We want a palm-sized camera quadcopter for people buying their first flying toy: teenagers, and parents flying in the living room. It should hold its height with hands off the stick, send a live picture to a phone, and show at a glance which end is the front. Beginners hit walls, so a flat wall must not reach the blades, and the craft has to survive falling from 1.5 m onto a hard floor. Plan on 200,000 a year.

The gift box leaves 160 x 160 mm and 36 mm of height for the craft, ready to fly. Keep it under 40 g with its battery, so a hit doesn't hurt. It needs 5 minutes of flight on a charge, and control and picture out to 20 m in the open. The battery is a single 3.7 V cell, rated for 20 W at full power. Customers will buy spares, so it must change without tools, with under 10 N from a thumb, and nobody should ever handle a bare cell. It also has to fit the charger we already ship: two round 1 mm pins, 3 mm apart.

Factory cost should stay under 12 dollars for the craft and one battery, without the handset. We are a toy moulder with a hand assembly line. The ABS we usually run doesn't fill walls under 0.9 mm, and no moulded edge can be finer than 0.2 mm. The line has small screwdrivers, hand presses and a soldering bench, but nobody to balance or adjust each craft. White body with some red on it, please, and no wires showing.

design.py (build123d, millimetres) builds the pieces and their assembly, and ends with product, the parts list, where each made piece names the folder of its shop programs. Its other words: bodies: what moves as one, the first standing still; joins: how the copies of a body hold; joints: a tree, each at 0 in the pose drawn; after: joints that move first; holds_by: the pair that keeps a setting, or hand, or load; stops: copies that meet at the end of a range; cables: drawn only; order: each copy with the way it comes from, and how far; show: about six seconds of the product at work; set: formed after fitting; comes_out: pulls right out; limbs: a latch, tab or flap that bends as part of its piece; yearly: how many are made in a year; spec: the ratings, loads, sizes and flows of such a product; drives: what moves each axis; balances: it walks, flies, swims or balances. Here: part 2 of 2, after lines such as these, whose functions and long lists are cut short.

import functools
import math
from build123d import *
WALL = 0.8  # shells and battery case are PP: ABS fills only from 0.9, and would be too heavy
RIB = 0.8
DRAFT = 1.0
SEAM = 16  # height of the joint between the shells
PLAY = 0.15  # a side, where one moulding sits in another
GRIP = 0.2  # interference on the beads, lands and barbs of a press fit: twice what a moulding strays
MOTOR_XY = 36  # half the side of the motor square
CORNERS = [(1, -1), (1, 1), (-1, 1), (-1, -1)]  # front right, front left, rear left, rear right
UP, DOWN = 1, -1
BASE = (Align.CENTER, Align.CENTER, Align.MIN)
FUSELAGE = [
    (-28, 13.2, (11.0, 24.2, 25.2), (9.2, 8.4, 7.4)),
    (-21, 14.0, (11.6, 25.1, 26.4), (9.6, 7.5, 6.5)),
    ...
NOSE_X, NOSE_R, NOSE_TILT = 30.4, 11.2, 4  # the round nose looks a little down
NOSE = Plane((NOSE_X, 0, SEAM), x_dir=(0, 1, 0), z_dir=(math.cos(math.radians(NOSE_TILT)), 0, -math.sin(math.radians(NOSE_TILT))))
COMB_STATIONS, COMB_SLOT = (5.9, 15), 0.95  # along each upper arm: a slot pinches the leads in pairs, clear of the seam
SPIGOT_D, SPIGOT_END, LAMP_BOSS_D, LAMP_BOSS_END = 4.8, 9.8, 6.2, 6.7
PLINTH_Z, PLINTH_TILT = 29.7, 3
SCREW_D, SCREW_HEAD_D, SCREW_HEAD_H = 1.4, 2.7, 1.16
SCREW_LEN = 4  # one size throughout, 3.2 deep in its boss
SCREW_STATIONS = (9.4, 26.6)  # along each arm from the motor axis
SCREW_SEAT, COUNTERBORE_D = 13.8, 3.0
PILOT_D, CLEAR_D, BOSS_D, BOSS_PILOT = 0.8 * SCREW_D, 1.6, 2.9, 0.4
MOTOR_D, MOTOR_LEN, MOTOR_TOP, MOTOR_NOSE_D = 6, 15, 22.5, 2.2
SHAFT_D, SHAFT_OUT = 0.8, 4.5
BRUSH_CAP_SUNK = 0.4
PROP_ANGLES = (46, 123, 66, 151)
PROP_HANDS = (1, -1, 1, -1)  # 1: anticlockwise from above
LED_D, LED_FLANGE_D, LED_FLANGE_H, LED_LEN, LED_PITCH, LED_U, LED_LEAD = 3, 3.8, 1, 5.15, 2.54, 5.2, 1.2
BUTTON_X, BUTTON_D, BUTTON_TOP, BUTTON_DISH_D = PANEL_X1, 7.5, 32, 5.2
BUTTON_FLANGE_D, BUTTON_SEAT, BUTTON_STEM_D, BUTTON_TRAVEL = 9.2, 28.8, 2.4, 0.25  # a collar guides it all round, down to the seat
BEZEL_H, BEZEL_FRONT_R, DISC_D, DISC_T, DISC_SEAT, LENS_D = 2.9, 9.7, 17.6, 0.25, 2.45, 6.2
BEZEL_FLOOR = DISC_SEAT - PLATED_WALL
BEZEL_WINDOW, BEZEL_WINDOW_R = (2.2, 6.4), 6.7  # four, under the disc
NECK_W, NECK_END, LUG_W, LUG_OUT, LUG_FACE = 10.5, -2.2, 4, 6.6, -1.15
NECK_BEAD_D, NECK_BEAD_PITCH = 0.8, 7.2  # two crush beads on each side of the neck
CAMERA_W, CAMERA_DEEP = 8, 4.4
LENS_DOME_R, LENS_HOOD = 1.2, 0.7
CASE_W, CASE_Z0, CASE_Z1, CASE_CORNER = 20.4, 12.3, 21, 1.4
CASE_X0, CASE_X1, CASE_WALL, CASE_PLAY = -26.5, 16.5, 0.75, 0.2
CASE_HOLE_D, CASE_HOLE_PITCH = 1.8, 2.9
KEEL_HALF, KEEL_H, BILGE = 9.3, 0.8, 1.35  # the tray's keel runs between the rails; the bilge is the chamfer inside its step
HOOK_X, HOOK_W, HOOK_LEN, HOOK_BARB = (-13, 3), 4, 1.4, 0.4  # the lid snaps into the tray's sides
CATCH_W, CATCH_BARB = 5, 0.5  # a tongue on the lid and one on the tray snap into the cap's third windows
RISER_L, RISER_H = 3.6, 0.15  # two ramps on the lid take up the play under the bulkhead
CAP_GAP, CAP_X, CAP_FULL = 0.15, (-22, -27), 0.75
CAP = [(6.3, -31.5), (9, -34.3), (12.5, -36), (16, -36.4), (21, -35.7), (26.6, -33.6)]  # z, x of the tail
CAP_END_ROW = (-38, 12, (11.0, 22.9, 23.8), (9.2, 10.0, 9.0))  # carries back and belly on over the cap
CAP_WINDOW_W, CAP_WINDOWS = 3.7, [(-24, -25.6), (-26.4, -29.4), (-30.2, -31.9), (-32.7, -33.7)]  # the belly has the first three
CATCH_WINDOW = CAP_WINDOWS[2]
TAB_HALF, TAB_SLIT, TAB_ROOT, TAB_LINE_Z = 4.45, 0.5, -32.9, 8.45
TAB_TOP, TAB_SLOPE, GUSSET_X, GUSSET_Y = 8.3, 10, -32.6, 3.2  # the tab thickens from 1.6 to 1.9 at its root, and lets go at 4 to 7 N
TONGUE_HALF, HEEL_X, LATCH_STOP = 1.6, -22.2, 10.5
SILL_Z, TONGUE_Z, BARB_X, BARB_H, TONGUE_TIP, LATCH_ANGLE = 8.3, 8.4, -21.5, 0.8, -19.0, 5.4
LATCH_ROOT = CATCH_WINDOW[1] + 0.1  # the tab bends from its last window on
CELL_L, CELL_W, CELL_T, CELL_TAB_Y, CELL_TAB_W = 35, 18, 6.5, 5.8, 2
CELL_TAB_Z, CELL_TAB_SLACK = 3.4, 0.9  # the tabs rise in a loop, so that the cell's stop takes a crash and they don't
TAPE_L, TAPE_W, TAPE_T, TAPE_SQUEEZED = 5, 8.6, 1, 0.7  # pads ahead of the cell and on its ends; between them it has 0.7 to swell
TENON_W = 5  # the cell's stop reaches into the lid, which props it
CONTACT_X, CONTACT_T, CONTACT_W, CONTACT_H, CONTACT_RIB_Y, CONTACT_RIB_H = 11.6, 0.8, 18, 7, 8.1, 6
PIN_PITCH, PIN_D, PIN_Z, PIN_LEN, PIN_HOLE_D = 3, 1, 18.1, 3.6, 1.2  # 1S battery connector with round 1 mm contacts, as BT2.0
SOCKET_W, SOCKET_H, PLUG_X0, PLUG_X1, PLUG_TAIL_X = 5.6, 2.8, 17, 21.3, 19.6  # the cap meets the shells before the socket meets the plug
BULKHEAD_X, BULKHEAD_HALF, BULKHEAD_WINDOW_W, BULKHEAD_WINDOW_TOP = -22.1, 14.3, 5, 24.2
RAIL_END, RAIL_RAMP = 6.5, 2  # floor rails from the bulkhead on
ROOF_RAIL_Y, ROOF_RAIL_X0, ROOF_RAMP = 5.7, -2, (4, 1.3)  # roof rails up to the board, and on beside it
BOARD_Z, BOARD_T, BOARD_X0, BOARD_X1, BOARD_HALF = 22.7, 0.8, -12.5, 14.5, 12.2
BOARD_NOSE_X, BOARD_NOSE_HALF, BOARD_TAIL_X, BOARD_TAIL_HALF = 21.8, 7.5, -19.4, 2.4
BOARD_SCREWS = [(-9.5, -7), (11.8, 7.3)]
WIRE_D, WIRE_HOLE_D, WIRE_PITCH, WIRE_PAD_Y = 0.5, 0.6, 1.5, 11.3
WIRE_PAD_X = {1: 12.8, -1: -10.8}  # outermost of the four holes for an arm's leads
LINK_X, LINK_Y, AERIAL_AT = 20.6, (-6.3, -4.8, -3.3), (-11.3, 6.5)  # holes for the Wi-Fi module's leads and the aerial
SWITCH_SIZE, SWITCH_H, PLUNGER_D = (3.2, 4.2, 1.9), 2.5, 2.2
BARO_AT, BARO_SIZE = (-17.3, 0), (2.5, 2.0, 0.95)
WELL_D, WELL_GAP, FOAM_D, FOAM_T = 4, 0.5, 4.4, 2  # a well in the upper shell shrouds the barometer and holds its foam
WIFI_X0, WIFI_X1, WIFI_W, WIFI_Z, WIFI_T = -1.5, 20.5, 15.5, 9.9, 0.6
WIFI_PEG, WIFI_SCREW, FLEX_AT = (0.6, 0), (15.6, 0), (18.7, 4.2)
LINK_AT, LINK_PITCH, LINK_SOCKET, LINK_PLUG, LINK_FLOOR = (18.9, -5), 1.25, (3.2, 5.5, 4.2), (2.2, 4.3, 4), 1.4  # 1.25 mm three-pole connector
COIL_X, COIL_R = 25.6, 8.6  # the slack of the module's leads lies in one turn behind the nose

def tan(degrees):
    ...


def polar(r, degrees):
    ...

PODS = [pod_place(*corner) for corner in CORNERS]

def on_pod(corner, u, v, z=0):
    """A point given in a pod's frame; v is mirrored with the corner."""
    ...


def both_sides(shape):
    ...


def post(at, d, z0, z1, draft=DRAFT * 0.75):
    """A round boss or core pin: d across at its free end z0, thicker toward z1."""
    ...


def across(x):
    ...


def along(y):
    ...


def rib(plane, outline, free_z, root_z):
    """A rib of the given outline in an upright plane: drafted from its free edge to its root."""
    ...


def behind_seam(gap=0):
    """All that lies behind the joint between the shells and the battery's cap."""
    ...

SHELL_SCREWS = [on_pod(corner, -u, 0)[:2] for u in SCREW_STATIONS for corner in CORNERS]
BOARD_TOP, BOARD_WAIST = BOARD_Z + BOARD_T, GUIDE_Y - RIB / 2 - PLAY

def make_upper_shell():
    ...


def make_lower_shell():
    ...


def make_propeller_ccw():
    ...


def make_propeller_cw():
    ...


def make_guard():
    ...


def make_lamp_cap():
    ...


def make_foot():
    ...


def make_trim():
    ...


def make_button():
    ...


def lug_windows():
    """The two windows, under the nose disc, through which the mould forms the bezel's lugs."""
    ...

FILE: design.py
def make_bezel():
    with BuildPart() as bezel:
        with BuildSketch(Plane.XZ) as profile:
            Polygon((NOSE_R, 0), (BEZEL_FRONT_R, BEZEL_H), (DISC_D / 2 + 0.15, BEZEL_H), (DISC_D / 2 + 0.1, DISC_SEAT), (LENS_D / 2 + 0.1, DISC_SEAT), (LENS_D / 2 + 0.1, BEZEL_FLOOR), (BEZEL_FRONT_R - 0.45, BEZEL_FLOOR), (NOSE_R - 1.25, 0), align=None)
            fillet(profile.vertices().group_by(Axis.Y)[-1].sort_by(Axis.X)[-1], 0.5)
        revolve(axis=Axis.Z)
        # The neck holds the camera; the shells close on its beads
        with BuildSketch(Plane.XY.offset(BEZEL_FLOOR)):
            Rectangle(NECK_W, NECK_W)
        extrude(amount=NECK_END - BEZEL_FLOOR, taper=DRAFT * 0.6)
        with PolarLocations(NECK_W / 2 + PLAY + (GRIP - NECK_BEAD_D) / 2, 4):
            add([post((0, s * NECK_BEAD_PITCH / 2), NECK_BEAD_D - 0.04, NECK_END, BEZEL_FLOOR) for s in (1, -1)])
        add(lug_windows(), mode=Mode.SUBTRACT)
        with BuildSketch(Plane.XY.offset(BEZEL_FLOOR)):
            with PolarLocations(BEZEL_WINDOW_R, 4):
                RectangleRounded(*BEZEL_WINDOW, 0.5)
        extrude(amount=BEZEL_H, mode=Mode.SUBTRACT)
        # The lugs wedge behind the shells' front wall, and draw the rim onto it
        with BuildSketch(Plane.YZ):
            Polygon((-LUG_W / 2, NECK_END), (LUG_W / 2, NECK_END), (LUG_W / 2, LUG_FACE), (0, GRIP / 2 - WALL), (-LUG_W / 2, LUG_FACE), align=None)
        extrude(amount=LUG_OUT, both=True)
        with BuildSketch(Plane.XY.offset(NECK_END)):
            Rectangle(CAMERA_W + 2 * PLAY, CAMERA_W + 2 * PLAY)
        extrude(amount=BEZEL_FLOOR - NECK_END, taper=DRAFT * 0.6, mode=Mode.SUBTRACT)
    return bezel.part


def make_nose_disc():
    with BuildPart() as disc:
        with BuildSketch():
            Circle(DISC_D / 2)
            Circle(LENS_D / 2 + 0.1, mode=Mode.SUBTRACT)
        extrude(amount=DISC_T)
    return disc.part


def hull_half_width(x, z):
    """Half the fuselage's width near the tail."""
    (x0, *a), (x1, *b) = FUSELAGE[:2]
    mix = lambda p, q: p + (q - p) * (x - x0) / (x1 - x0)
    k = 1 if z > SEAM else 2
    half, y, h = mix(a[0], b[0]), mix(a[k][0], b[k][0]), abs(mix(a[k][1], b[k][1]) - SEAM)
    return half - (half - y) * (abs(z - SEAM) / h) ** 2


@functools.cache
def cap_body(wall=0):
    """The tail, from a little ahead of its joint; with a wall, the room inside it."""
    plans, slabs = [], []
    for k, (z, tail) in enumerate(CAP):
        (za, ta), (zb, tb) = CAP[max(k - 1, 0)], CAP[min(k + 1, len(CAP) - 1)]
        side_wall = wall * math.hypot(1, (hull_half_width(CAP_X[1], zb) - hull_half_width(CAP_X[1], za)) / (zb - za))
        tail += wall * math.hypot(1, (tb - ta) / (zb - za))
        front, flank = (hull_half_width(x, z) - side_wall for x in CAP_X)
        left = [(CAP_X[0], front), (CAP_X[1], flank), (CAP_X[1] + (tail - CAP_X[1]) * CAP_FULL, flank * CAP_FULL)]
        way = Vector(CAP_X[1] - CAP_X[0], flank - front).normalized()
        with BuildSketch(Plane.XY.offset(z)) as plan:
            with BuildLine():
                Spline(*left, (tail, 0), *[(x, -y) for x, y in reversed(left)], tangents=[way, (-way.X, way.Y)])
                Line((CAP_X[0], -front), left[0])
            make_face()
        plans.append(plan.sketch)
    for x, _, back, belly in (CAP_END_ROW, *FUSELAGE[:2]):
        wide = FUSELAGE[4][1]
        top, bottom = ([(y, middle - s * wall * 1.03 + (crease - middle) * (y / crease_y) ** 2) for y in (-wide, 0, wide)] for s, (crease_y, crease, middle) in ((UP, back), (DOWN, belly)))
        with BuildSketch(Plane.YZ.offset(x)) as slab:
            with BuildLine():
                ThreePointArc(*top)
                ThreePointArc(*bottom)
                Line(top[0], bottom[0])
                Line(top[-1], bottom[-1])
            make_face()
        slabs.append(slab.sketch)
    with BuildPart() as body:
        loft(plans)
        loft(slabs, mode=Mode.INTERSECT)
    return body.part


def cap_windows(windows, floor, mouth):
    """A strip of windows in the cap's back or belly, drafted from their floor to their mouth."""
    with BuildPart() as strip:
        with BuildSketch(Plane.XY.offset(floor)) as outlines:
            for front, rear in windows:
                with Locations(((front + rear) / 2, 0)):
                    Rectangle(front - rear, CAP_WINDOW_W)
        extrude(outlines.sketch, abs(mouth - floor), dir=(0, 0, mouth - floor), taper=-DRAFT * 0.6)
    return strip.part


def cap_openings(side):
    """The windows of the cap's back or belly; the third goes through, for a tongue of the case to snap into."""
    floor, through, mouth = (CASE_Z1 + WALL, CASE_Z1 - 0.2, PLINTH_Z) if side == UP else (LATCH_STOP + 0.3, CASE_Z0 + 0.2, CAP[0][0] - 1)
    blind = [window for window in (CAP_WINDOWS if side == UP else CAP_WINDOWS[:3]) if window != CATCH_WINDOW]
    return [cap_windows(blind, floor, mouth), cap_windows([CATCH_WINDOW], through, mouth)]


def latch_slits():
    """The slits beside the tab, and the shallow line that joins their ends."""
    with BuildPart() as slits:
        with BuildSketch(Plane.XY.offset(CAP[0][0] - 1)):
            with Locations(*[((TAB_ROOT + CAP_X[0]) / 2, s * (TAB_HALF + TAB_SLIT / 2)) for s in (1, -1)]):
                Rectangle(CAP_X[0] - TAB_ROOT, TAB_SLIT)
        extrude(amount=LATCH_STOP + 1 - CAP[0][0])
        with Locations((TAB_ROOT, 0, TAB_LINE_Z)):
            Box(TAB_SLIT, 2 * TAB_HALF, TAB_LINE_Z + 1 - CAP[0][0], align=(Align.MIN, Align.CENTER, Align.MAX))
    return slits.part


def lengthwise(outline, x0, x1):
    """A rib along the craft, of the given y, z outline at its free end x0, drafted toward x1."""
    with BuildPart() as body:
        with BuildSketch(Plane.YZ.offset(x0)):
            Polygon(*outline, align=None)
        extrude(amount=abs(x1 - x0), dir=(x1 - x0, 0, 0), taper=-DRAFT * 0.6)
    return body.part


def rectangle(y0, y1, z0, z1):
    return [(y0, z0), (y1, z0), (y1, z1), (y0, z1)]


@functools.cache
def make_tail_cap():
    front, back, far = CAP_X[0], CAP[3][1], FUSELAGE[4][1]
    spine, seat, belly = CAP_WINDOW_W / 2 + WALL, CASE_PLAY / 2, CAP[0][0]
    inner, deck, tongue_top = TAB_HALF + TAB_SLIT + 0.3, CASE_Z0 - seat, TONGUE_Z + WALL
    bridge = [(inner + RIB, belly), (inner + RIB, deck), (-inner - RIB, deck), (-inner - RIB, belly), (-inner, belly), (-inner, deck - RIB), (inner, deck - RIB), (inner, belly)]
    with BuildPart() as hollow:
        add(cap_body(CASE_WALL))
        add(lengthwise(rectangle(-spine, spine, CASE_Z1 + seat, PLINTH_Z), front, back), mode=Mode.SUBTRACT)  # round the upper windows; it sits on the lid
        add(lengthwise(bridge, front, back), mode=Mode.SUBTRACT)  # over the tab; the tray sits on it
        with BuildSketch(Plane.XZ):  # the tab is thicker than the wall
            Polygon((front, belly), (front, TAB_TOP), (back, TAB_TOP + (front - back) * tan(TAB_SLOPE)), (back, belly), align=None)
        extrude(amount=inner + RIB / 2, both=True, mode=Mode.SUBTRACT)
        for half, top in ((TONGUE_HALF, tongue_top), (RIB / 2, LATCH_STOP)):  # tongue and heel run on between the windows, so that the core draws
            add(lengthwise(rectangle(-half, half, belly, top), front, back), mode=Mode.SUBTRACT)
        for y in (-GUSSET_Y, 0, GUSSET_Y):  # gussets clamp the tab's root to the bridge
            add(lengthwise(rectangle(y - RIB / 2, y + RIB / 2, belly, deck - RIB / 2), GUSSET_X, back), mode=Mode.SUBTRACT)
        for stop in both_sides(lengthwise(rectangle(CASE_W / 2 - 2.5, far, SEAM - WALL / 2, SEAM + WALL / 2), CASE_X0, back)):
            add(stop, mode=Mode.SUBTRACT)
    with BuildPart() as cap:
        add(cap_body())
        add(hollow.part, mode=Mode.SUBTRACT)
        add(behind_seam(CAP_GAP), mode=Mode.INTERSECT)
        # The latch: a tab between two slits, whose tongue hooks behind the lower shell's sill; its heel meets the bridge before the tab is overbent
        root = CAP_WINDOWS[0][0] + 0.3
        with BuildSketch(Plane.XZ):
            Polygon((root, TONGUE_Z), (BARB_X, TONGUE_Z), (BARB_X, TONGUE_Z - BARB_H), (BARB_X + 0.8, TONGUE_Z - BARB_H), (TONGUE_TIP, TONGUE_Z + 0.1), (TONGUE_TIP, tongue_top), (root, tongue_top), align=None)
        extrude(amount=TONGUE_HALF, both=True)
        with BuildSketch(Plane.XZ):
            Polygon((root, tongue_top), (TONGUE_TIP - 0.3, tongue_top), (HEEL_X, LATCH_STOP), (root, LATCH_STOP), align=None)
        extrude(amount=RIB / 2, both=True)
        add([*cap_openings(UP), *cap_openings(DOWN), latch_slits()], mode=Mode.SUBTRACT)
    return cap.part


CASE_L, CASE_MID, CASE_FLOOR, CASE_SPLIT = CASE_X1 - CASE_X0, (CASE_X0 + CASE_X1) / 2, CASE_Z0 + CASE_WALL, CASE_Z1 - CASE_WALL
CASE_HOLES = [(CASE_X0 + 3.2 + (k + row % 2 / 2) * CASE_HOLE_PITCH, (row - 2.5) * CASE_HOLE_PITCH) for row in range(6) for k in range(11)]
CELL_X0 = CASE_X0 + CASE_WALL + 0.1
STOP_X = CELL_X0 + CELL_L + TAPE_SQUEEZED + RIB / 2  # the wall ahead of the cell
HOOK_Y, HOOK_CATCH = CASE_W / 2 - CASE_WALL - 0.1, CASE_SPLIT - CASE_WALL - 0.05  # a hook's outer face, and the top of its barb
CONTACT_Z = CASE_FLOOR + CONTACT_H / 2


def case_plan(z, wall=0, width=CASE_W):
    with BuildSketch(Plane.XY.offset(z)) as plan:
        with Locations((CASE_MID, 0)):
            RectangleRounded(CASE_L - 2 * wall, width - 2 * wall, CASE_CORNER - wall)
    return plan.sketch


def catch(face, side):
    """The tongue that carries the lid or the tray's floor on into the cap, and its square barb."""
    back, hook, tip = face - side * CASE_WALL, CATCH_WINDOW[0] - 0.1, CATCH_WINDOW[1] + 0.1
    with BuildPart() as tongue:
        with BuildSketch(Plane.XZ):
            Polygon((CASE_X0 + CASE_WALL, face), (tip, face), (tip, back), (CASE_X0 + CASE_WALL, back), align=None)
        extrude(amount=CATCH_W / 2, both=True)
        with BuildSketch(Plane.XZ):
            Polygon((hook, face), (hook, face + side * CATCH_BARB), (hook - 0.5, face + side * CATCH_BARB), (tip, face), align=None)
        extrude(amount=CAP_WINDOW_W / 2 - PLAY, both=True)
    return tongue.part


def cell_stop():
    """The wall that takes the cell in a crash: notched for its tabs, and with a tenon that the lid props."""
    top, sill, side = CASE_SPLIT - 0.1, CASE_FLOOR + CELL_TAB_Z - 0.4, CASE_W / 2 - CASE_WALL / 2
    near, far = (CELL_TAB_Y + s * (CELL_TAB_W / 2 + 0.3) for s in (-1, 1))
    left = [(side - BILGE, CASE_FLOOR), (side, CASE_FLOOR + BILGE), (side, top), (far + 0.05, top), (far, sill), (near, sill), (near - 0.05, top), (TENON_W / 2, top), (TENON_W / 2 - 0.1, CASE_Z1 - 0.05)]
    return rib(across(STOP_X), left + [(-y, z) for y, z in reversed(left)], CASE_Z1, CASE_FLOOR)


def hook_windows():
    with BuildPart() as windows:
        with Locations(*[(x, s * CASE_W / 2, HOOK_CATCH + 0.05) for x in HOOK_X for s in (1, -1)]):
            Box(HOOK_W + 2 * PLAY, 2 * CASE_WALL + 0.4, 1, align=(Align.CENTER, Align.CENTER, Align.MAX))
    return windows.part


def make_battery_tray():
    draft, step = DRAFT * 0.6, CASE_Z0 + KEEL_H
    lean, flat = (CASE_SPLIT - step) * tan(draft), CASE_W / 2 - CASE_WALL - BILGE
    with BuildPart() as hollow:
        extrude(case_plan(CASE_SPLIT, CASE_WALL), CASE_FLOOR - CASE_SPLIT, taper=draft)
        with BuildSketch(across(CASE_X0)):
            Polygon((-flat, CASE_FLOOR), (flat, CASE_FLOOR), (flat + CASE_W, CASE_FLOOR + CASE_W), (-flat - CASE_W, CASE_FLOOR + CASE_W), align=None)
        extrude(amount=CASE_L, mode=Mode.INTERSECT)
        with BuildSketch(Plane.XY.offset(CASE_FLOOR)):  # slots for the contact board
            with Locations((CONTACT_X + CONTACT_T / 2, 0)):
                with GridLocations(CONTACT_T + RIB + 2 * PLAY + 0.1, CONTACT_RIB_Y + CASE_W / 2, 2, 2):
                    Rectangle(RIB + 0.13, CASE_W / 2 - CONTACT_RIB_Y)
        extrude(amount=CONTACT_RIB_H, taper=draft, mode=Mode.SUBTRACT)
    with BuildPart() as tray:
        extrude(case_plan(CASE_SPLIT), step - CASE_SPLIT, taper=draft)
        extrude(case_plan(step, lean + 0.01, 2 * (KEEL_HALF + lean)), -KEEL_H)
        chamfer(tray.edges().group_by(Axis.Z)[0], 0.3)  # lead-in to the bay
        add(hollow.part, mode=Mode.SUBTRACT)
        add([cell_stop(), catch(CASE_Z0, DOWN)])
        with BuildSketch(Plane.XZ):  # over the tongue the wall is drafted toward the rim
            Polygon((CASE_X0 - 0.12, CASE_FLOOR), (CASE_X0 + lean + 0.1, CASE_FLOOR), (CASE_X0 + 0.1, CASE_SPLIT), (CASE_X0 - 0.02, CASE_SPLIT), align=None)
        extrude(amount=CATCH_W / 2, both=True)
        with BuildSketch(across(CASE_X1)):  # notch for the socket
            half, sill = SOCKET_W / 2 + PLAY, PIN_Z - SOCKET_H / 2 - PLAY
            Polygon((-half, sill), (half, sill), (half + 0.1, CASE_Z1), (-half - 0.1, CASE_Z1), align=None)
        extrude(amount=-2 * CASE_WALL, mode=Mode.SUBTRACT)
        add(hook_windows(), mode=Mode.SUBTRACT)
        with Locations(*[(*at, CASE_Z0) for at in CASE_HOLES if at[0] < WIFI_X0]):  # the floor is shut over the warm Wi-Fi module
            Cylinder(CASE_HOLE_D / 2, 3 * CASE_WALL, mode=Mode.SUBTRACT)
    return tray.part


def hook_notches():
    """The notches in the lid's edges through which the mould forms the hooks' barbs."""
    with BuildPart() as notch:
        with Locations(*[(x, HOOK_Y, HOOK_CATCH) for x in HOOK_X]):
            Box(HOOK_W + 2 * PLAY, 2, 2, align=(Align.CENTER, Align.MIN, Align.MIN))
    return both_sides(notch.part)


def make_battery_lid():
    barb, end = HOOK_Y + 0.1 + HOOK_BARB, CASE_SPLIT - HOOK_LEN
    with BuildPart() as hooks:
        with BuildSketch(*[across(x) for x in HOOK_X]):
            Polygon((HOOK_Y - CASE_WALL, CASE_SPLIT), (HOOK_Y - CASE_WALL, end + 0.4), (HOOK_Y - CASE_WALL + 0.4, end), (HOOK_Y + 0.05, end), (barb, HOOK_CATCH - 0.15), (barb, HOOK_CATCH), (HOOK_Y, HOOK_CATCH), (HOOK_Y, CASE_SPLIT), align=None)
        extrude(amount=HOOK_W / 2, both=True)
    with BuildPart() as lid:
        extrude(case_plan(CASE_SPLIT), CASE_WALL)
        fillet(lid.edges().group_by(Axis.Z)[-1], 0.5)  # lead-in to the bay
        add(hook_notches(), mode=Mode.SUBTRACT)
        add([*both_sides(hooks.part), catch(CASE_Z1, UP)])
        with BuildSketch(*[along(s * ROOF_RAIL_Y) for s in (1, -1)]):
            with Locations((BULKHEAD_X, CASE_Z1)):
                Trapezoid(RISER_L, RISER_H, 10, align=(Align.CENTER, Align.MIN))
        extrude(amount=RIB / 2, both=True)
        with Locations((STOP_X, 0, CASE_Z1)):
            Box(RIB + 0.2, TENON_W + 0.2, 3 * CASE_WALL, mode=Mode.SUBTRACT)
        with Locations(*[(*at, CASE_Z1) for at in CASE_HOLES]):
            Cylinder(CASE_HOLE_D / 2, 3 * CASE_WALL, mode=Mode.SUBTRACT)
    return lid.part


def make_contact_board():
    with BuildPart() as board:
        with BuildSketch() as outline:
            Rectangle(CONTACT_W, CONTACT_H)
            chamfer(outline.vertices().group_by(Axis.Y)[0], BILGE - 0.2)
            fillet(outline.vertices(), 0.5)
            with Locations((0, PIN_Z - CONTACT_Z)):
                with GridLocations(PIN_PITCH, 1, 2, 1):
                    Circle(PIN_HOLE_D / 2, mode=Mode.SUBTRACT)
        extrude(amount=CONTACT_T)
    return board.part


def wire_pads(corner):
    """The flight board's four holes for an arm: motor plus, lamp anode, motor minus, lamp cathode."""
    return [(WIRE_PAD_X[corner[0]] - corner[0] * k * WIRE_PITCH, corner[1] * WIRE_PAD_Y) for k in range(4)]


def board_outline():
    front, rear = RAIL_END + 2 * PLAY, ROOF_RAIL_X0 - 2 * PLAY  # the notch for a roof rail
    left = [(BOARD_NOSE_X, BOARD_NOSE_HALF), (BOARD_X1 + 2.5, BOARD_NOSE_HALF), (BOARD_X1, BOARD_NOSE_HALF + 2.5), (BOARD_X1, BOARD_HALF), (front, BOARD_HALF), (front, BOARD_WAIST),
            (rear, BOARD_WAIST), (rear, BOARD_HALF), (BOARD_X0, BOARD_HALF), (BOARD_X0, BOARD_TAIL_HALF), (BOARD_TAIL_X, BOARD_TAIL_HALF)]
    with BuildSketch() as outline:
        Polygon(*left, *[(x, -y) for x, y in reversed(left)], align=None)
        fillet(outline.vertices(), 0.55)
    return outline.sketch


def make_flight_board():
    with BuildPart() as board:
        extrude(board_outline(), BOARD_T)
        with Locations(*BOARD_SCREWS):
            Hole(CLEAR_D / 2)
        with Locations(*[(PLUG_TAIL_X, s * PIN_PITCH / 2) for s in (1, -1)]):
            Hole(PIN_HOLE_D / 2)
        with Locations(*[at for corner in CORNERS for at in wire_pads(corner)], *[(LINK_X, y) for y in LINK_Y], AERIAL_AT):
            Hole(WIRE_HOLE_D / 2)
    return board.part


def make_barometer_foam():
    """An open-cell pad, without adhesive, that keeps the rotors' draught off the barometer."""
    with BuildPart() as foam:
        Cylinder(FOAM_D / 2, FOAM_T, align=BASE)
    return foam.part


def make_foam_tape():
    with BuildPart() as tape:
        with BuildSketch():
            RectangleRounded(TAPE_L, TAPE_W, 0.5)
        extrude(amount=TAPE_T)
    return tape.part


# ---- Bought parts


def make_motor_can():
    with BuildPart() as can:
        with Locations((0, 0, -MOTOR_LEN / 2)):
            Cylinder(MOTOR_D / 2, MOTOR_LEN)
        fillet(can.edges().group_by(Axis.Z)[-1], 0.4)
        with Locations((0, 0, 0.2)):
            Cylinder(MOTOR_NOSE_D / 2, 0.6)
        with Locations((0, 0, -MOTOR_LEN)):
            Cylinder(MOTOR_D / 2 - 0.5, 2 * BRUSH_CAP_SUNK, mode=Mode.SUBTRACT)  # the brush cap lies inside the rim
        with Locations((0, 0, 0.5)):
            Hole(SHAFT_D / 2 + 0.03, MOTOR_LEN - 1.5)
    return can.part


def make_motor_shaft():
    with BuildPart() as shaft:
        with Locations((0, 0, SHAFT_OUT)):
            Cylinder(SHAFT_D / 2, SHAFT_OUT + MOTOR_LEN - 3, align=(Align.CENTER, Align.CENTER, Align.MAX))
        chamfer(shaft.edges().group_by(Axis.Z)[-1], 0.1)
    return shaft.part

def make_led():
    with BuildPart() as led:
        Cylinder(LED_D / 2, LED_LEN, align=BASE)
        fillet(led.edges().group_by(Axis.Z)[-1], LED_D / 2 - 0.15)
        Cylinder(LED_FLANGE_D / 2, LED_FLANGE_H, align=BASE)
        with GridLocations(1, LED_PITCH, 1, 2):
            Box(0.5, 0.5, LED_LEAD, align=(Align.CENTER, Align.CENTER, Align.MAX))
    return led.part


def make_screw():
    with BuildPart() as body:
        with BuildSketch(Plane.XZ) as profile:
            Polygon((0, -SCREW_LEN), (0.15, -SCREW_LEN), (SCREW_D / 2, 1.1 - SCREW_LEN), (SCREW_D / 2, 0), (SCREW_HEAD_D / 2, 0), (SCREW_HEAD_D / 2, SCREW_HEAD_H), (0, SCREW_HEAD_H), align=None)
            fillet(profile.vertices().group_by(Axis.Y)[-1].sort_by(Axis.X)[-1], 0.5)
        revolve(axis=Axis.Z)
        with BuildSketch(Plane.XY.offset(SCREW_HEAD_H)):  # cross recess
            for turn in (0, 90):
                Rectangle(1.6, 0.45, rotation=turn)
        extrude(amount=-0.7, taper=8, mode=Mode.SUBTRACT)
    return body.part


def make_camera():
    with BuildPart() as camera:
        Box(CAMERA_W, CAMERA_W, CAMERA_DEEP, align=(Align.CENTER, Align.CENTER, Align.MAX))
        Cylinder(LENS_D / 2, BEZEL_H - BEZEL_FLOOR - 0.2, align=BASE)
        with Locations((0, 0, BEZEL_H - BEZEL_FLOOR - 0.2)):
            Cone(0.9, LENS_D / 2 - 0.6, LENS_HOOD, align=(Align.CENTER, Align.CENTER, Align.MAX), mode=Mode.SUBTRACT)  # hood round the lens
            with Locations((0, 0, -LENS_HOOD / 2 - LENS_DOME_R)):
                Sphere(LENS_DOME_R)
    return camera.part


def make_wifi_module():
    with BuildPart() as module:
        with Locations((WIFI_X0, 0, 0)):
            Box(WIFI_X1 - WIFI_X0, WIFI_W, WIFI_T, align=(Align.MIN, Align.CENTER, Align.MIN))
        with Locations(((WIFI_PEG[0] + WIFI_SCREW[0]) / 2, 0, 0)):  # the shield over radio and video coder faces the vents, away from the cell
            Box(11, 12, 1.3, align=(Align.CENTER, Align.CENTER, Align.MAX))
        with Locations((*FLEX_AT, WIFI_T)):
            Box(3, 6, 1, align=BASE)  # socket for the camera's flex
        with Locations((*LINK_AT, WIFI_T)):  # socket for the flight board's leads
            Box(*LINK_SOCKET, align=BASE)
        add(Pos(*LINK_AT, WIFI_T + LINK_FLOOR) * link_plug(-0.01), mode=Mode.SUBTRACT)
        chamfer(module.faces().sort_by(Axis.Z)[-1].inner_wires()[0].edges(), 0.25)
        with Locations(WIFI_PEG, WIFI_SCREW):
            Hole(CLEAR_D / 2)
    return module.part


def link_plug(grown=0):
    with BuildPart() as plug:
        with BuildSketch() as outline:
            Rectangle(LINK_PLUG[0] + 2 * grown, LINK_PLUG[1] + 2 * grown)
            chamfer(outline.vertices().group_by(Axis.X)[0], 0.5)  # it goes in one way only
        extrude(amount=LINK_PLUG[2])
    return plug.part


def make_link_plug():
    return link_plug()


def make_cell():
    reach, top, nickel = CONTACT_X - CELL_X0 - CELL_L / 2, CELL_TAB_Z + CELL_TAB_SLACK, 0.2
    with BuildPart() as cell:
        Box(CELL_L, CELL_W, CELL_T, align=BASE)
        fillet(cell.edges().filter_by(Axis.X), 0.3 * CELL_T)
        fillet(cell.faces().sort_by(Axis.X)[0].edges(), 0.8)
        with BuildSketch(*[along(s * CELL_TAB_Y) for s in (1, -1)]):  # nickel tabs, folded down onto the contact board
            upper = [(CELL_L / 2, CELL_TAB_Z), (CELL_L / 2 + 0.4, CELL_TAB_Z), (reach - 0.9, top), (reach, top), (reach, CELL_TAB_Z - 2)]
            lower = [(x - nickel * (k > 2) + nickel / 2 * (0 < k < 3), z - nickel * (k < 4)) for k, (x, z) in enumerate(upper)]
            Polygon(*upper, *reversed(lower), align=None)
        extrude(amount=CELL_TAB_W / 2, both=True)
    return cell.part


def make_socket():
    length = CASE_X1 - CONTACT_X - CONTACT_T
    with BuildPart() as socket:
        Box(SOCKET_W, SOCKET_H, length, align=BASE)
        with GridLocations(PIN_PITCH, 1, 2, 1):
            Cylinder(PIN_D / 2, CONTACT_T + 0.4, align=(Align.CENTER, Align.CENTER, Align.MAX))
        with Locations((0, 0, length)):
            with GridLocations(PIN_PITCH, 1, 2, 1):
                CounterSinkHole(PIN_D / 2 + 0.03, PIN_D / 2 + 0.55, PIN_LEN + 0.1, counter_sink_angle=80)
    return socket.part


def make_plug():
    low = PIN_Z - SOCKET_H / 2 - 0.5
    with BuildPart() as plug:
        with Locations(((PLUG_X0 + PLUG_X1) / 2, 0, low)):
            Box(PLUG_X1 - PLUG_X0, SOCKET_W, BOARD_Z - low, align=BASE)
        for s in (1, -1):
            with Locations(Location((PLUG_X0, s * PIN_PITCH / 2, PIN_Z), (0, -90, 0))):
                Cylinder(PIN_D / 2, PIN_LEN, align=BASE)
            with Locations((PLUG_TAIL_X, s * PIN_PITCH / 2, BOARD_Z)):
                Cylinder(PIN_D / 2, BOARD_T + 0.8, align=BASE)
        chamfer([e for face in plug.faces().group_by(Axis.X)[0] for e in face.edges()], 0.25)
    return plug.part


def make_barometer():
    with BuildPart() as sensor:
        Box(*BARO_SIZE, align=BASE)
        with Locations((BARO_SIZE[0] / 4, 0, BARO_SIZE[2])):
            Hole(0.15, 0.3)  # its port
    return sensor.part


def make_switch_body():
    with BuildPart() as body:
        Box(*SWITCH_SIZE, align=BASE)
        with Locations((0, 0, SWITCH_SIZE[2])):
            Hole(PLUNGER_D / 2 + 0.04, 1 + BUTTON_TRAVEL)
    return body.part


def make_switch_plunger():
    with BuildPart() as plunger:
        with Locations((0, 0, SWITCH_SIZE[2] - 1)):
            Cylinder(PLUNGER_D / 2, SWITCH_H - SWITCH_SIZE[2] + 1, align=BASE)
    return plunger.part


if __name__ == "__main__":
    motors = [place * Pos(0, 0, MOTOR_TOP) for place in PODS]
    lamps = [place * Location((LED_U, 0, SEAM), (0, 90, 0)) for place in PODS]
    props = [Location((sx * MOTOR_XY, sy * MOTOR_XY, 0), (0, 0, angle)) for (sx, sy), angle in zip(CORNERS, PROP_ANGLES)]
    contacts = Plane((CONTACT_X, 0, CONTACT_Z), x_dir=(0, 1, 0), z_dir=(1, 0, 0)).location
    can, shaft, ccw, cw, guard = make_motor_can(), make_motor_shaft(), make_propeller_ccw(), make_propeller_cw(), make_guard()
    led, lamp_cap, foot, screw = make_led(), make_lamp_cap(), make_foot(), make_screw()
    tape, cell_mid = make_foam_tape(), CELL_X0 + CELL_L / 2
    tapes = [Pos(cell_mid + s * (CELL_L / 2 - TAPE_L / 2 - 1), 0, CASE_FLOOR + CELL_T) for s in (1, -1)] + [Location((CELL_X0 + CELL_L, 0, CASE_FLOOR + CELL_T / 2), (0, 90, 0))]
    assembly = Compound(children=[
        Location() * make_upper_shell(),  # Upper shell-1
        Location() * make_lower_shell(),  # Lower shell-1
        Location() * make_trim(),  # Trim-1
        Pos(BUTTON_X, 0, 0) * make_button(),  # Button-1
        NOSE.location * make_bezel(),  # Bezel-1
        NOSE.offset(DISC_SEAT).location * make_nose_disc(),  # Nose disc-1
        NOSE.offset(BEZEL_FLOOR).location * make_camera(),  # Camera-1
        *[place * can for place in motors],  # Motor can
        *[place * shaft for place in motors],  # Motor shaft
        *[place * ccw for place in props[0::2]],  # Propeller CCW
        *[place * cw for place in props[1::2]],  # Propeller CW
        *[place * guard for place in PODS],  # Guard
        *[place * led for place in lamps[:2]],  # Red LED
        *[place * led for place in lamps[2:]],  # Green LED
        *[place * Location((LAMP_BOSS_END, 0, SEAM), (0, 90, 0)) * lamp_cap for place in PODS],  # Lamp cap
        *[place * foot for place in PODS],  # Foot
        *[Location((*at, SCREW_SEAT), (180, 0, 0)) * screw for at in SHELL_SCREWS],  # Shell screw
        *[Location((*at, BOARD_Z), (180, 0, 0)) * screw for at in BOARD_SCREWS],  # Board screw
        Pos(0, 0, BOARD_Z) * make_flight_board(),  # Flight board-1
        Pos(BUTTON_X, 0, BOARD_TOP) * make_switch_body(),  # Power switch-1
        Pos(BUTTON_X, 0, BOARD_TOP) * make_switch_plunger(),  # Switch plunger-1
        Pos(*BARO_AT, BOARD_TOP) * make_barometer(),  # Barometer-1
        Pos(*BARO_AT, BOARD_TOP + BARO_SIZE[2] - FOAM_T / 8) * make_barometer_foam(),  # Barometer foam-1
        Location() * make_plug(),  # Battery plug-1
        Pos(0, 0, WIFI_Z) * make_wifi_module(),  # WiFi module-1
        Pos(*WIFI_SCREW, WIFI_Z + WIFI_T) * screw,  # Module screw-1
        Pos(*LINK_AT, WIFI_Z + WIFI_T + LINK_FLOOR) * make_link_plug(),  # Link plug-1
        *[place * tape for place in tapes],  # Foam tape
        Location() * make_battery_tray(),  # Battery tray-1
        Location() * make_battery_lid(),  # Battery lid-1
        Location() * make_tail_cap(),  # Tail cap-1
        Pos(cell_mid, 0, CASE_FLOOR) * make_cell(),  # Cell-1
        contacts * make_contact_board(),  # Contact board-1
        contacts * Pos(0, PIN_Z - CONTACT_Z, CONTACT_T) * make_socket(),  # Battery socket-1
    ])


def lead(colour, points, d=WIRE_D, body="frame"):
    """A wire through the given points, heading at each from the one before to the one after."""
    points = [Vector(p) for p in points]
    ways = [((points[min(k + 1, len(points) - 1)] - p).normalized() if k + 1 < len(points) else Vector()) + ((p - points[k - 1]).normalized() if k else Vector()) for k, p in enumerate(points)]
    return {"d": d, "finish": f"{colour} plastic", "through": [[body, [round(v, 2) for v in p], [round(v, 3) for v in way.normalized()]] for p, way in zip(points, ways)]}


def arm_leads(corner, hand):
    """Two motor leads above two lamp leads. The combs hold them up in the upper shell, and they pass on either side of the screw bosses."""
    sx, sy = corner
    (outer, inner), (first, second) = SCREW_STATIONS, COMB_STATIONS
    can_end, gap, pinch = MOTOR_TOP - MOTOR_LEN, BOSS_D / 2 + WIRE_D / 2 + 0.1, COMB_SLOT / 2 - WIRE_D / 2
    pads, wires = wire_pads(corner), []
    for k, (s, colour) in enumerate(zip((-1, 1, -1, 1), (("red", "blue") if hand < 0 else ("white", "black")) + ("yellow", "grey"))):
        z = SEAM + (1.15 if k < 2 else 0.65)
        if k < 2:
            start = [(0.4, s * 1.6, can_end + BRUSH_CAP_SUNK), (-0.1, s * 1.55, can_end - 1.0), (-1.7, s * 1.4, can_end - 1.7), (-3.2, s * 1.1, can_end - 1.0), (-3.7, s * 0.9, can_end + 0.5), (-3.7, s * 0.5, 12), (-3.9, s * 0.3, 14.6), (-4.8, s * pinch, z - 0.8)]
        else:
            start = [(LED_U - LED_LEAD + 0.1, s * LED_PITCH / 2, SEAM - 0.2), (3.5, s * 1.8, 14.3), (1.7, s * 3.5, 13.2), (-1.2, s * 3.8, 13.2), (-3.2, s * 2.3, 13.8), (-4.2, s * 0.9, z - 1.7), (-5.1, s * (pinch + 0.05), z - 0.7)]
        round_boss = [(u - outer, s * (gap - v), z) for u, v in ((1.2, 0.4), (0, 0), (-2.2, 0.5))]
        arm_run = [(-first - RIB / 2, s * pinch, z - 0.1), *round_boss, (1 - second, s * pinch, z), (-1 - second, s * pinch, z), (-inner + 5, s * 1.3, z), (-inner, s * (gap + 0.15), z)]
        x, y = pads[(0, 2, 1, 3)[k]]
        inside = [(sx * 17.6, sy * 12.4, z + 0.3), (x + sx * 2.4, sy * 11.9, z + 0.9), (x + sx * 0.7, sy * 11.6, z + 2.4)] if s < 0 else [(sx * 13.8, sy * 13.4, z + 0.2), (x + sx * 0.9, sy * 12.3, z + 1.8)]
        wires.append(lead(colour, [on_pod(corner, *p) for p in start + arm_run] + inside + [(x, y, BOARD_Z - 1.6), (x, y, BOARD_Z)]))
    return wires


def link_lead(k, colour):
    """From the flight board to the Wi-Fi module's plug: over 60 long, so that it is plugged in while the shells lie well apart."""
    y, end, top, bend = LINK_Y[k], LINK_AT[1] + (k - 1) * LINK_PITCH, WIFI_Z + WIFI_T + LINK_FLOOR + LINK_PLUG[2], 1.8
    x = COIL_X - (k - 1) * (WIRE_D + 0.05)
    rise = [(LINK_X + 0.6, y, BOARD_TOP + 1.5), (LINK_X + 2.2, y + 0.3, BOARD_TOP + 2.3), (x - 0.7, y + 1.8, BOARD_TOP + 2.3)]
    coil = [(x, dy, PIN_Z - 1 + dz) for dy, dz in (polar(COIL_R, angle) for angle in range(90, -181, -30))]
    back = [(x - 0.4, end - 2.6, top + 4.4), (LINK_AT[0] + 4, end - 1.0, top + 4.9), (LINK_AT[0] + bend + 0.2, end, top + 4)]
    return lead(colour, [(LINK_X, y, BOARD_TOP), *rise, *coil, *back, (LINK_AT[0] + 0.4, end, top + 2.2), (LINK_AT[0], end, top)])


MOTOR_NAME = "coreless motor 6 x 15, shaft 0.8, 3.7 V, 1.5 ohm, 50000 rpm unloaded"
SWITCH_NAME = "tactile switch 4.2 x 3.2 x 2.5, surface mount, 1.6 N"
SCREW = {"bought": f"TAPPING {SCREW_D}x{SCREW_LEN}", "finish": "dark nickel steel"}
WHITE, IVORY, RED = "#f1f1f4 plastic", "#f4f0e4 plastic", "#a3131c paint"
ROTORS = ["front right rotor", "front left rotor", "rear left rotor", "rear right rotor"]
PROPELLERS = ["Propeller CCW-1", "Propeller CW-1", "Propeller CCW-2", "Propeller CW-2"]
LAMPS = ["Red LED-1", "Red LED-2", "Green LED-1", "Green LED-2"]
TAPES = ["Foam tape-1", "Foam tape-2", "Foam tape-3"]
BATTERY = ["Battery tray-1", "Battery lid-1", "Tail cap-1", "Cell-1", *TAPES, "Contact board-1", "Battery socket-1"]
FOUR = range(1, 5)
BELOW, ABOVE = [0, 0, -1], [0, 0, 1]
AHEAD = [round(v, 4) for v in NOSE.z_dir]
OUTWARD = [[round(v, 4) for v in Vector(on_pod(corner, 1, 0)) - Vector(on_pod(corner, 0, 0))] for corner in CORNERS]
BATTERY_PULL = 42

product = {
    "name": "Palm-sized camera quadcopter",
    "yearly": 200000,
    "pieces": {
        "Upper shell": {"folder": "upper_shell", "material": "PP", "finish": WHITE},
        "Lower shell": {"folder": "lower_shell", "material": "PP", "finish": WHITE},
        "Trim": {"folder": "trim", "material": "ABS", "finish": RED, "set": True},
        "Button": {"folder": "button", "material": "ABS", "finish": RED},
        "Bezel": {"folder": "bezel", "material": "ABS", "finish": RED},
        "Nose disc": {"folder": "nose_disc", "material": "PC", "finish": "black plastic"},
        "Propeller CCW": {"folder": "propeller_ccw", "material": "PP", "finish": IVORY},
        "Propeller CW": {"folder": "propeller_cw", "material": "PP", "finish": IVORY},
        "Guard": {"folder": "guard", "material": "PP", "finish": IVORY},
        "Lamp cap": {"folder": "lamp_cap", "material": "LDPE", "finish": "clear"},  # unpigmented and milky
        "Foot": {"folder": "foot", "material": "silicone", "finish": "black rubber"},
        "Battery tray": {"folder": "battery_tray", "material": "PP", "finish": WHITE},
        "Battery lid": {"folder": "battery_lid", "material": "PP", "finish": WHITE},
        "Tail cap": {"folder": "tail_cap", "material": "PP", "finish": WHITE},
        "Flight board": {"folder": "flight_board", "material": "FR4", "finish": "green"},
        "Contact board": {"folder": "contact_board", "material": "FR4", "finish": "green"},
        "Barometer foam": {"folder": "barometer_foam", "material": "foam", "finish": "black foam"},
        "Foam tape": {"folder": "foam_tape", "material": "foam", "finish": "black foam"},
        "Motor can": {"bought": MOTOR_NAME, "material": "steel, nickel plated", "finish": "nickel", "grams": 1.6},
        "Motor shaft": {"bought": MOTOR_NAME, "material": "stainless steel", "finish": "steel", "grams": 0.087},
        "Red LED": {"bought": "red LED, T-1 3 mm, 2 V 10 mA, leads cropped", "material": "epoxy", "finish": "clear", "grams": 0.06},
        "Green LED": {"bought": "green LED, T-1 3 mm, 2.2 V 10 mA, leads cropped", "material": "epoxy", "finish": "clear", "grams": 0.06},
        "Shell screw": SCREW,
        "Board screw": SCREW,
        "Module screw": SCREW,
        "Camera": {"bought": "camera module 0.3 megapixel, 8 x 8, fixed focus, with flex, 3.3 V 0.1 W", "material": "plastic", "finish": "#26242a plastic", "grams": 0.4},
        "WiFi module": {"bought": "Wi-Fi video module 2.4 GHz, 22 x 15.5, with 1.25 pitch socket, 3.7 V 0.7 W", "material": "circuit board with shield", "finish": "tin", "grams": 0.9},
        "Link plug": {"bought": "three-pole plug, 1.25 pitch, keyed, friction lock, 1 A, crimped to its leads", "material": "nylon, tinned bronze", "finish": "white plastic", "grams": 0.04},
        "Cell": {"bought": "lithium polymer pouch cell 651835, 3.7 V, 400 mAh, 20C, nickel tabs", "material": "foil pouch, lithium polymer", "finish": "silver foil", "grams": 8.4},
        "Battery socket": {"bought": "two-pole battery socket, round 1 mm contacts, 3 pitch, 9 A, 15 A in bursts", "material": "nylon, gilt bronze", "finish": "black plastic", "grams": 0.14},
        "Battery plug": {"bought": "two-pole right-angle battery plug, round 1 mm pins, 3 pitch, 9 A, 15 A in bursts", "material": "nylon, gilt brass", "finish": "black plastic", "grams": 0.28},
        "Barometer": {"bought": "pressure sensor BMP280, LGA-8 2 x 2.5", "material": "laminate, steel lid", "finish": "steel", "grams": 0.01},
        "Power switch": {"bought": SWITCH_NAME, "material": "nylon, steel", "finish": "steel", "grams": 0.05},
        "Switch plunger": {"bought": SWITCH_NAME, "material": "nylon", "finish": "black plastic", "grams": 0.01},
    },
    "bodies": {
        "frame": ["Upper shell-1", "Lower shell-1"],
        **{rotor: [f"Motor shaft-{k}", prop] for k, rotor, prop in zip(FOUR, ROTORS, PROPELLERS)},
        "button": ["Button-1", "Switch plunger-1"],
        "battery": BATTERY,
    },
    "joins": [
        ["Trim-1", "Upper shell-1", "stake"],
        ["Nose disc-1", "Bezel-1", "glue"],
        ["Camera-1", "Bezel-1", "glue"],
        *[["Bezel-1", shell, "press"] for shell in ("Upper shell-1", "Lower shell-1")],
        *[[f"Motor can-{k}", "Upper shell-1", "press"] for k in FOUR],
        *[[f"Guard-{k}", f"Motor can-{k}", "press"] for k in FOUR],
        *[[prop, f"Motor shaft-{k}", "press"] for k, prop in zip(FOUR, PROPELLERS)],
        *[[f"Lamp cap-{k}", shell, "press"] for k in FOUR for shell in ("Upper shell-1", "Lower shell-1")],
        *[[f"Foot-{k}", "Lower shell-1", "snap"] for k in FOUR],
        ["Power switch-1", "Flight board-1", "solder"],
        ["Battery plug-1", "Flight board-1", "solder"],
        ["Barometer-1", "Flight board-1", "solder"],
        ["Barometer foam-1", "Upper shell-1", "press"],
        ["Link plug-1", "WiFi module-1", "press"],
        ["Battery socket-1", "Contact board-1", "solder"],
        ["Cell-1", "Contact board-1", "solder"],
        *[[tape, "Cell-1", "glue"] for tape in TAPES],
        ["Battery lid-1", "Battery tray-1", "snap"],
        ["Tail cap-1", "Battery tray-1", "snap"],
        ["Tail cap-1", "Battery lid-1", "snap"],
    ],
    "joints": [
        *[{"name": rotor, "type": "hinge", "on": "frame", "moves": rotor, "at": list(on_pod(corner, 0, 0, MOTOR_TOP)), "axis": [0, 0, hand]} for rotor, corner, hand in zip(ROTORS, CORNERS, PROP_HANDS)],
        {"name": "button", "type": "slide", "on": "frame", "moves": "button", "at": [BUTTON_X, 0, BUTTON_SEAT], "axis": BELOW, "range": [0, BUTTON_TRAVEL], "holds_by": ["Switch plunger-1", "Power switch-1"]},  # the switch's dome returns it
        {"name": "battery", "type": "slide", "on": "frame", "moves": "battery", "at": [CASE_MID, 0, SEAM], "axis": [-1, 0, 0], "range": [0, BATTERY_PULL], "comes_out": True, "after": {"latch": LATCH_ANGLE}, "holds_by": ["Tail cap-1", "Lower shell-1"]},
    ],
    "stops": [{"joint": "button", "at": BUTTON_TRAVEL, "between": ["Switch plunger-1", "Power switch-1"]}],
    "limbs": [{"name": "latch", "of": "Tail cap-1", "box": [[LATCH_ROOT, -TAB_HALF - TAB_SLIT / 2, CAP[0][0] - 1], [TONGUE_TIP + 0.5, TAB_HALF + TAB_SLIT / 2, LATCH_STOP + 0.2]], "at": [LATCH_ROOT, 0, TONGUE_Z], "axis": [0, -1, 0], "range": [0, LATCH_ANGLE]}],
    # Direct drive, 0.68 mN m an ampere. Hover: 17000 rpm, 0.5 mN m, 0.76 A. Bursts of full power at 3.7 V: 22500 rpm, 0.85 mN m, 1.3 A, 15 gf a rotor. Stalled: 2.3 A
    "drives": [{"joint": rotor, "by": [f"Motor can-{k}", f"Motor shaft-{k}"], "rated": 0.0006, "peak": 0.0015, "speed": 135000, "brake": False} for k, rotor in zip(FOUR, ROTORS)],
    "balances": True,
    # Battery rail: 3.7 V 400 mAh cell (8 A), through its protection board, socket and plug (9 A) to the flight board; 2.4 A in hover, 5.4 A at full power.
    #   The protection senses over a 3 milliohm resistor and trips within 20 ms at 6.3 to 7.7 A, cold or warm, above all that the controller allows; four stalled motors would draw 9.5 A, which cell, plug and copper bear that long.
    #   Each motor (1.3 A, 2.3 A stalled): a 5 A low-side transistor with shunt, flyback diode, noise capacitor and gate pull-down, two leads in its arm.
    #   The controller reads the four shunts: it starts the motors softly and holds their sum under 5.7 A.
    #   It stops them all if one, driven at over 3/4 duty, draws over 0.42 A for each volt on the battery gauge for 0.2 s: that is a blocked rotor, cold or hot.
    #   Wi-Fi module (0.2 A): plus, switched minus and a serial lead on a plug; it feeds the camera through the flex.
    # 3.0 V rail, 70 mA, from the board's regulator: controller, inertial sensor, barometer, radio and power button.
    #   Lamps (4 to 6 mA): the front pair from one pin of the controller and the rear pair from another, each through a resistor, two leads in each arm.
    # There are no brakes, encoders or stop button: the controller drops the four gates at the power button, a blocked rotor, a tip-over or a lost link, and lands on a low cell.
    "cables": [
        *[wire for corner, hand in zip(CORNERS, PROP_HANDS) for wire in arm_leads(corner, hand)],
        *[link_lead(k, colour) for k, colour in enumerate(("red", "black", "white"))],
        lead("orange", [tuple(NOSE.from_local_coords((2.5, -2.5, BEZEL_FLOOR - CAMERA_DEEP))), (25, 3.4, 12.8), (22.5, FLEX_AT[1], 11.3), (FLEX_AT[0] + 1.3, FLEX_AT[1], WIFI_Z + WIFI_T + 0.5)], d=0.3),  # the camera's flex is flat
        lead("white", [(*AERIAL_AT, BOARD_TOP), (AERIAL_AT[0] + 0.3, AERIAL_AT[1] - 0.5, BOARD_TOP + 1.8), (-9.4, 3.4, 27.2), (-5, 1.4, 29), (2, 1.25, 29.6), (9, 1.25, 29.8)]),  # control aerial, over the board
        lead("black", [(WIFI_X0, 3, WIFI_Z + WIFI_T / 2), (-3.5, 3.2, 9.6), (-7.5, 3.6, 7.6), (-13, 3.6, 7.6), (-16.4, 0, 7.8), (-13, -3.6, 7.6), (-8, -3.6, 7.2)]),  # Wi-Fi aerial, on the belly
    ],
    "order": [
        {"put": ["Upper shell-1"]},
        {"put": ["Trim-1"], "from": ABOVE, "travel": 10},
        {"put": ["Button-1", "Barometer foam-1"], "from": BELOW, "travel": 25},
        # Motors, lamps, aerial and link leads are soldered to the board on the bench, and follow it into the shell on their leads
        {"group": "board", "steps": [
            {"put": ["Flight board-1"]},
            {"put": ["Power switch-1", "Switch plunger-1"], "from": ABOVE, "travel": 5},
            {"put": ["Battery plug-1"], "from": BELOW, "travel": 5},
            {"put": ["Barometer-1"], "from": ABOVE, "travel": 5},
        ]},
        {"put": ["@board"], "from": BELOW, "travel": 20},
        {"put": ["Board screw-1", "Board screw-2"], "from": BELOW, "travel": 15},
        {"put": [f"Guard-{k}" for k in FOUR], "from": BELOW, "travel": 12},
        *[{"put": [f"Motor can-{k}", f"Motor shaft-{k}"], "from": BELOW, "travel": 18} for k in FOUR],
        {"put": LAMPS, "from": BELOW, "travel": 12},
        {"group": "nose", "steps": [{"put": ["Bezel-1"]}, {"put": ["Camera-1"], "from": [-v for v in AHEAD], "travel": 10}]},
        {"group": "belly", "steps": [
            {"put": ["Lower shell-1"]},
            {"put": [f"Foot-{k}" for k in FOUR], "from": BELOW, "travel": 6},
            {"put": ["WiFi module-1"], "from": ABOVE, "travel": 15},
            {"put": ["Module screw-1"], "from": ABOVE, "travel": 15},
            {"put": ["@nose"], "from": [round(v, 4) for v in NOSE.y_dir], "travel": 15},
            {"put": ["Link plug-1"], "from": ABOVE, "travel": 8},
        ]},
        {"put": ["@belly"], "from": BELOW, "travel": 25},
        {"put": [f"Shell screw-{k + 1}" for k in range(len(SHELL_SCREWS))], "from": BELOW, "travel": 15},
        *[{"put": [f"Lamp cap-{k}"], "from": way, "travel": 6} for k, way in zip(FOUR, OUTWARD)],
        {"put": ["Nose disc-1"], "from": AHEAD, "travel": 5},
        {"put": PROPELLERS, "from": ABOVE, "travel": 10},
        {"group": "cartridge", "steps": [
            {"group": "pouch", "steps": [{"put": ["Cell-1"]}, {"put": TAPES[:2], "from": ABOVE, "travel": 5}, {"put": TAPES[2:], "from": [1, 0, 0], "travel": 5}]},
            {"group": "power", "steps": [{"put": ["Contact board-1"]}, {"put": ["Battery socket-1"], "from": [1, 0, 0], "travel": 5}, {"put": ["@pouch"], "from": [-1, 0, 0], "travel": 5}]},
            {"put": ["Battery tray-1"]},
            {"put": ["@power"], "from": ABOVE, "travel": 12},
            {"put": ["Battery lid-1"], "from": ABOVE, "travel": 5},
            {"put": ["Tail cap-1"], "from": [-1, 0, 0], "travel": 12},
        ]},
        {"put": ["@cartridge"], "from": [-1, 0, 0], "travel": 50},
    ],
    "show": [
        {"move": {"button": BUTTON_TRAVEL}, "seconds": 0.4},
        {"move": {"button": 0}, "seconds": 0.3},
        {"light": True, "seconds": 0.6},
        {"move": {rotor: 720 for rotor in ROTORS}, "seconds": 1.5},
        {"move": {rotor: 5040 for rotor in ROTORS}, "seconds": 3.5, "steady": True},
    ],
    "spec": {"size": [142, 144, 32], "grams": 35, "volts": 3.7, "watts": 20, "run_hours": 0.083},
}
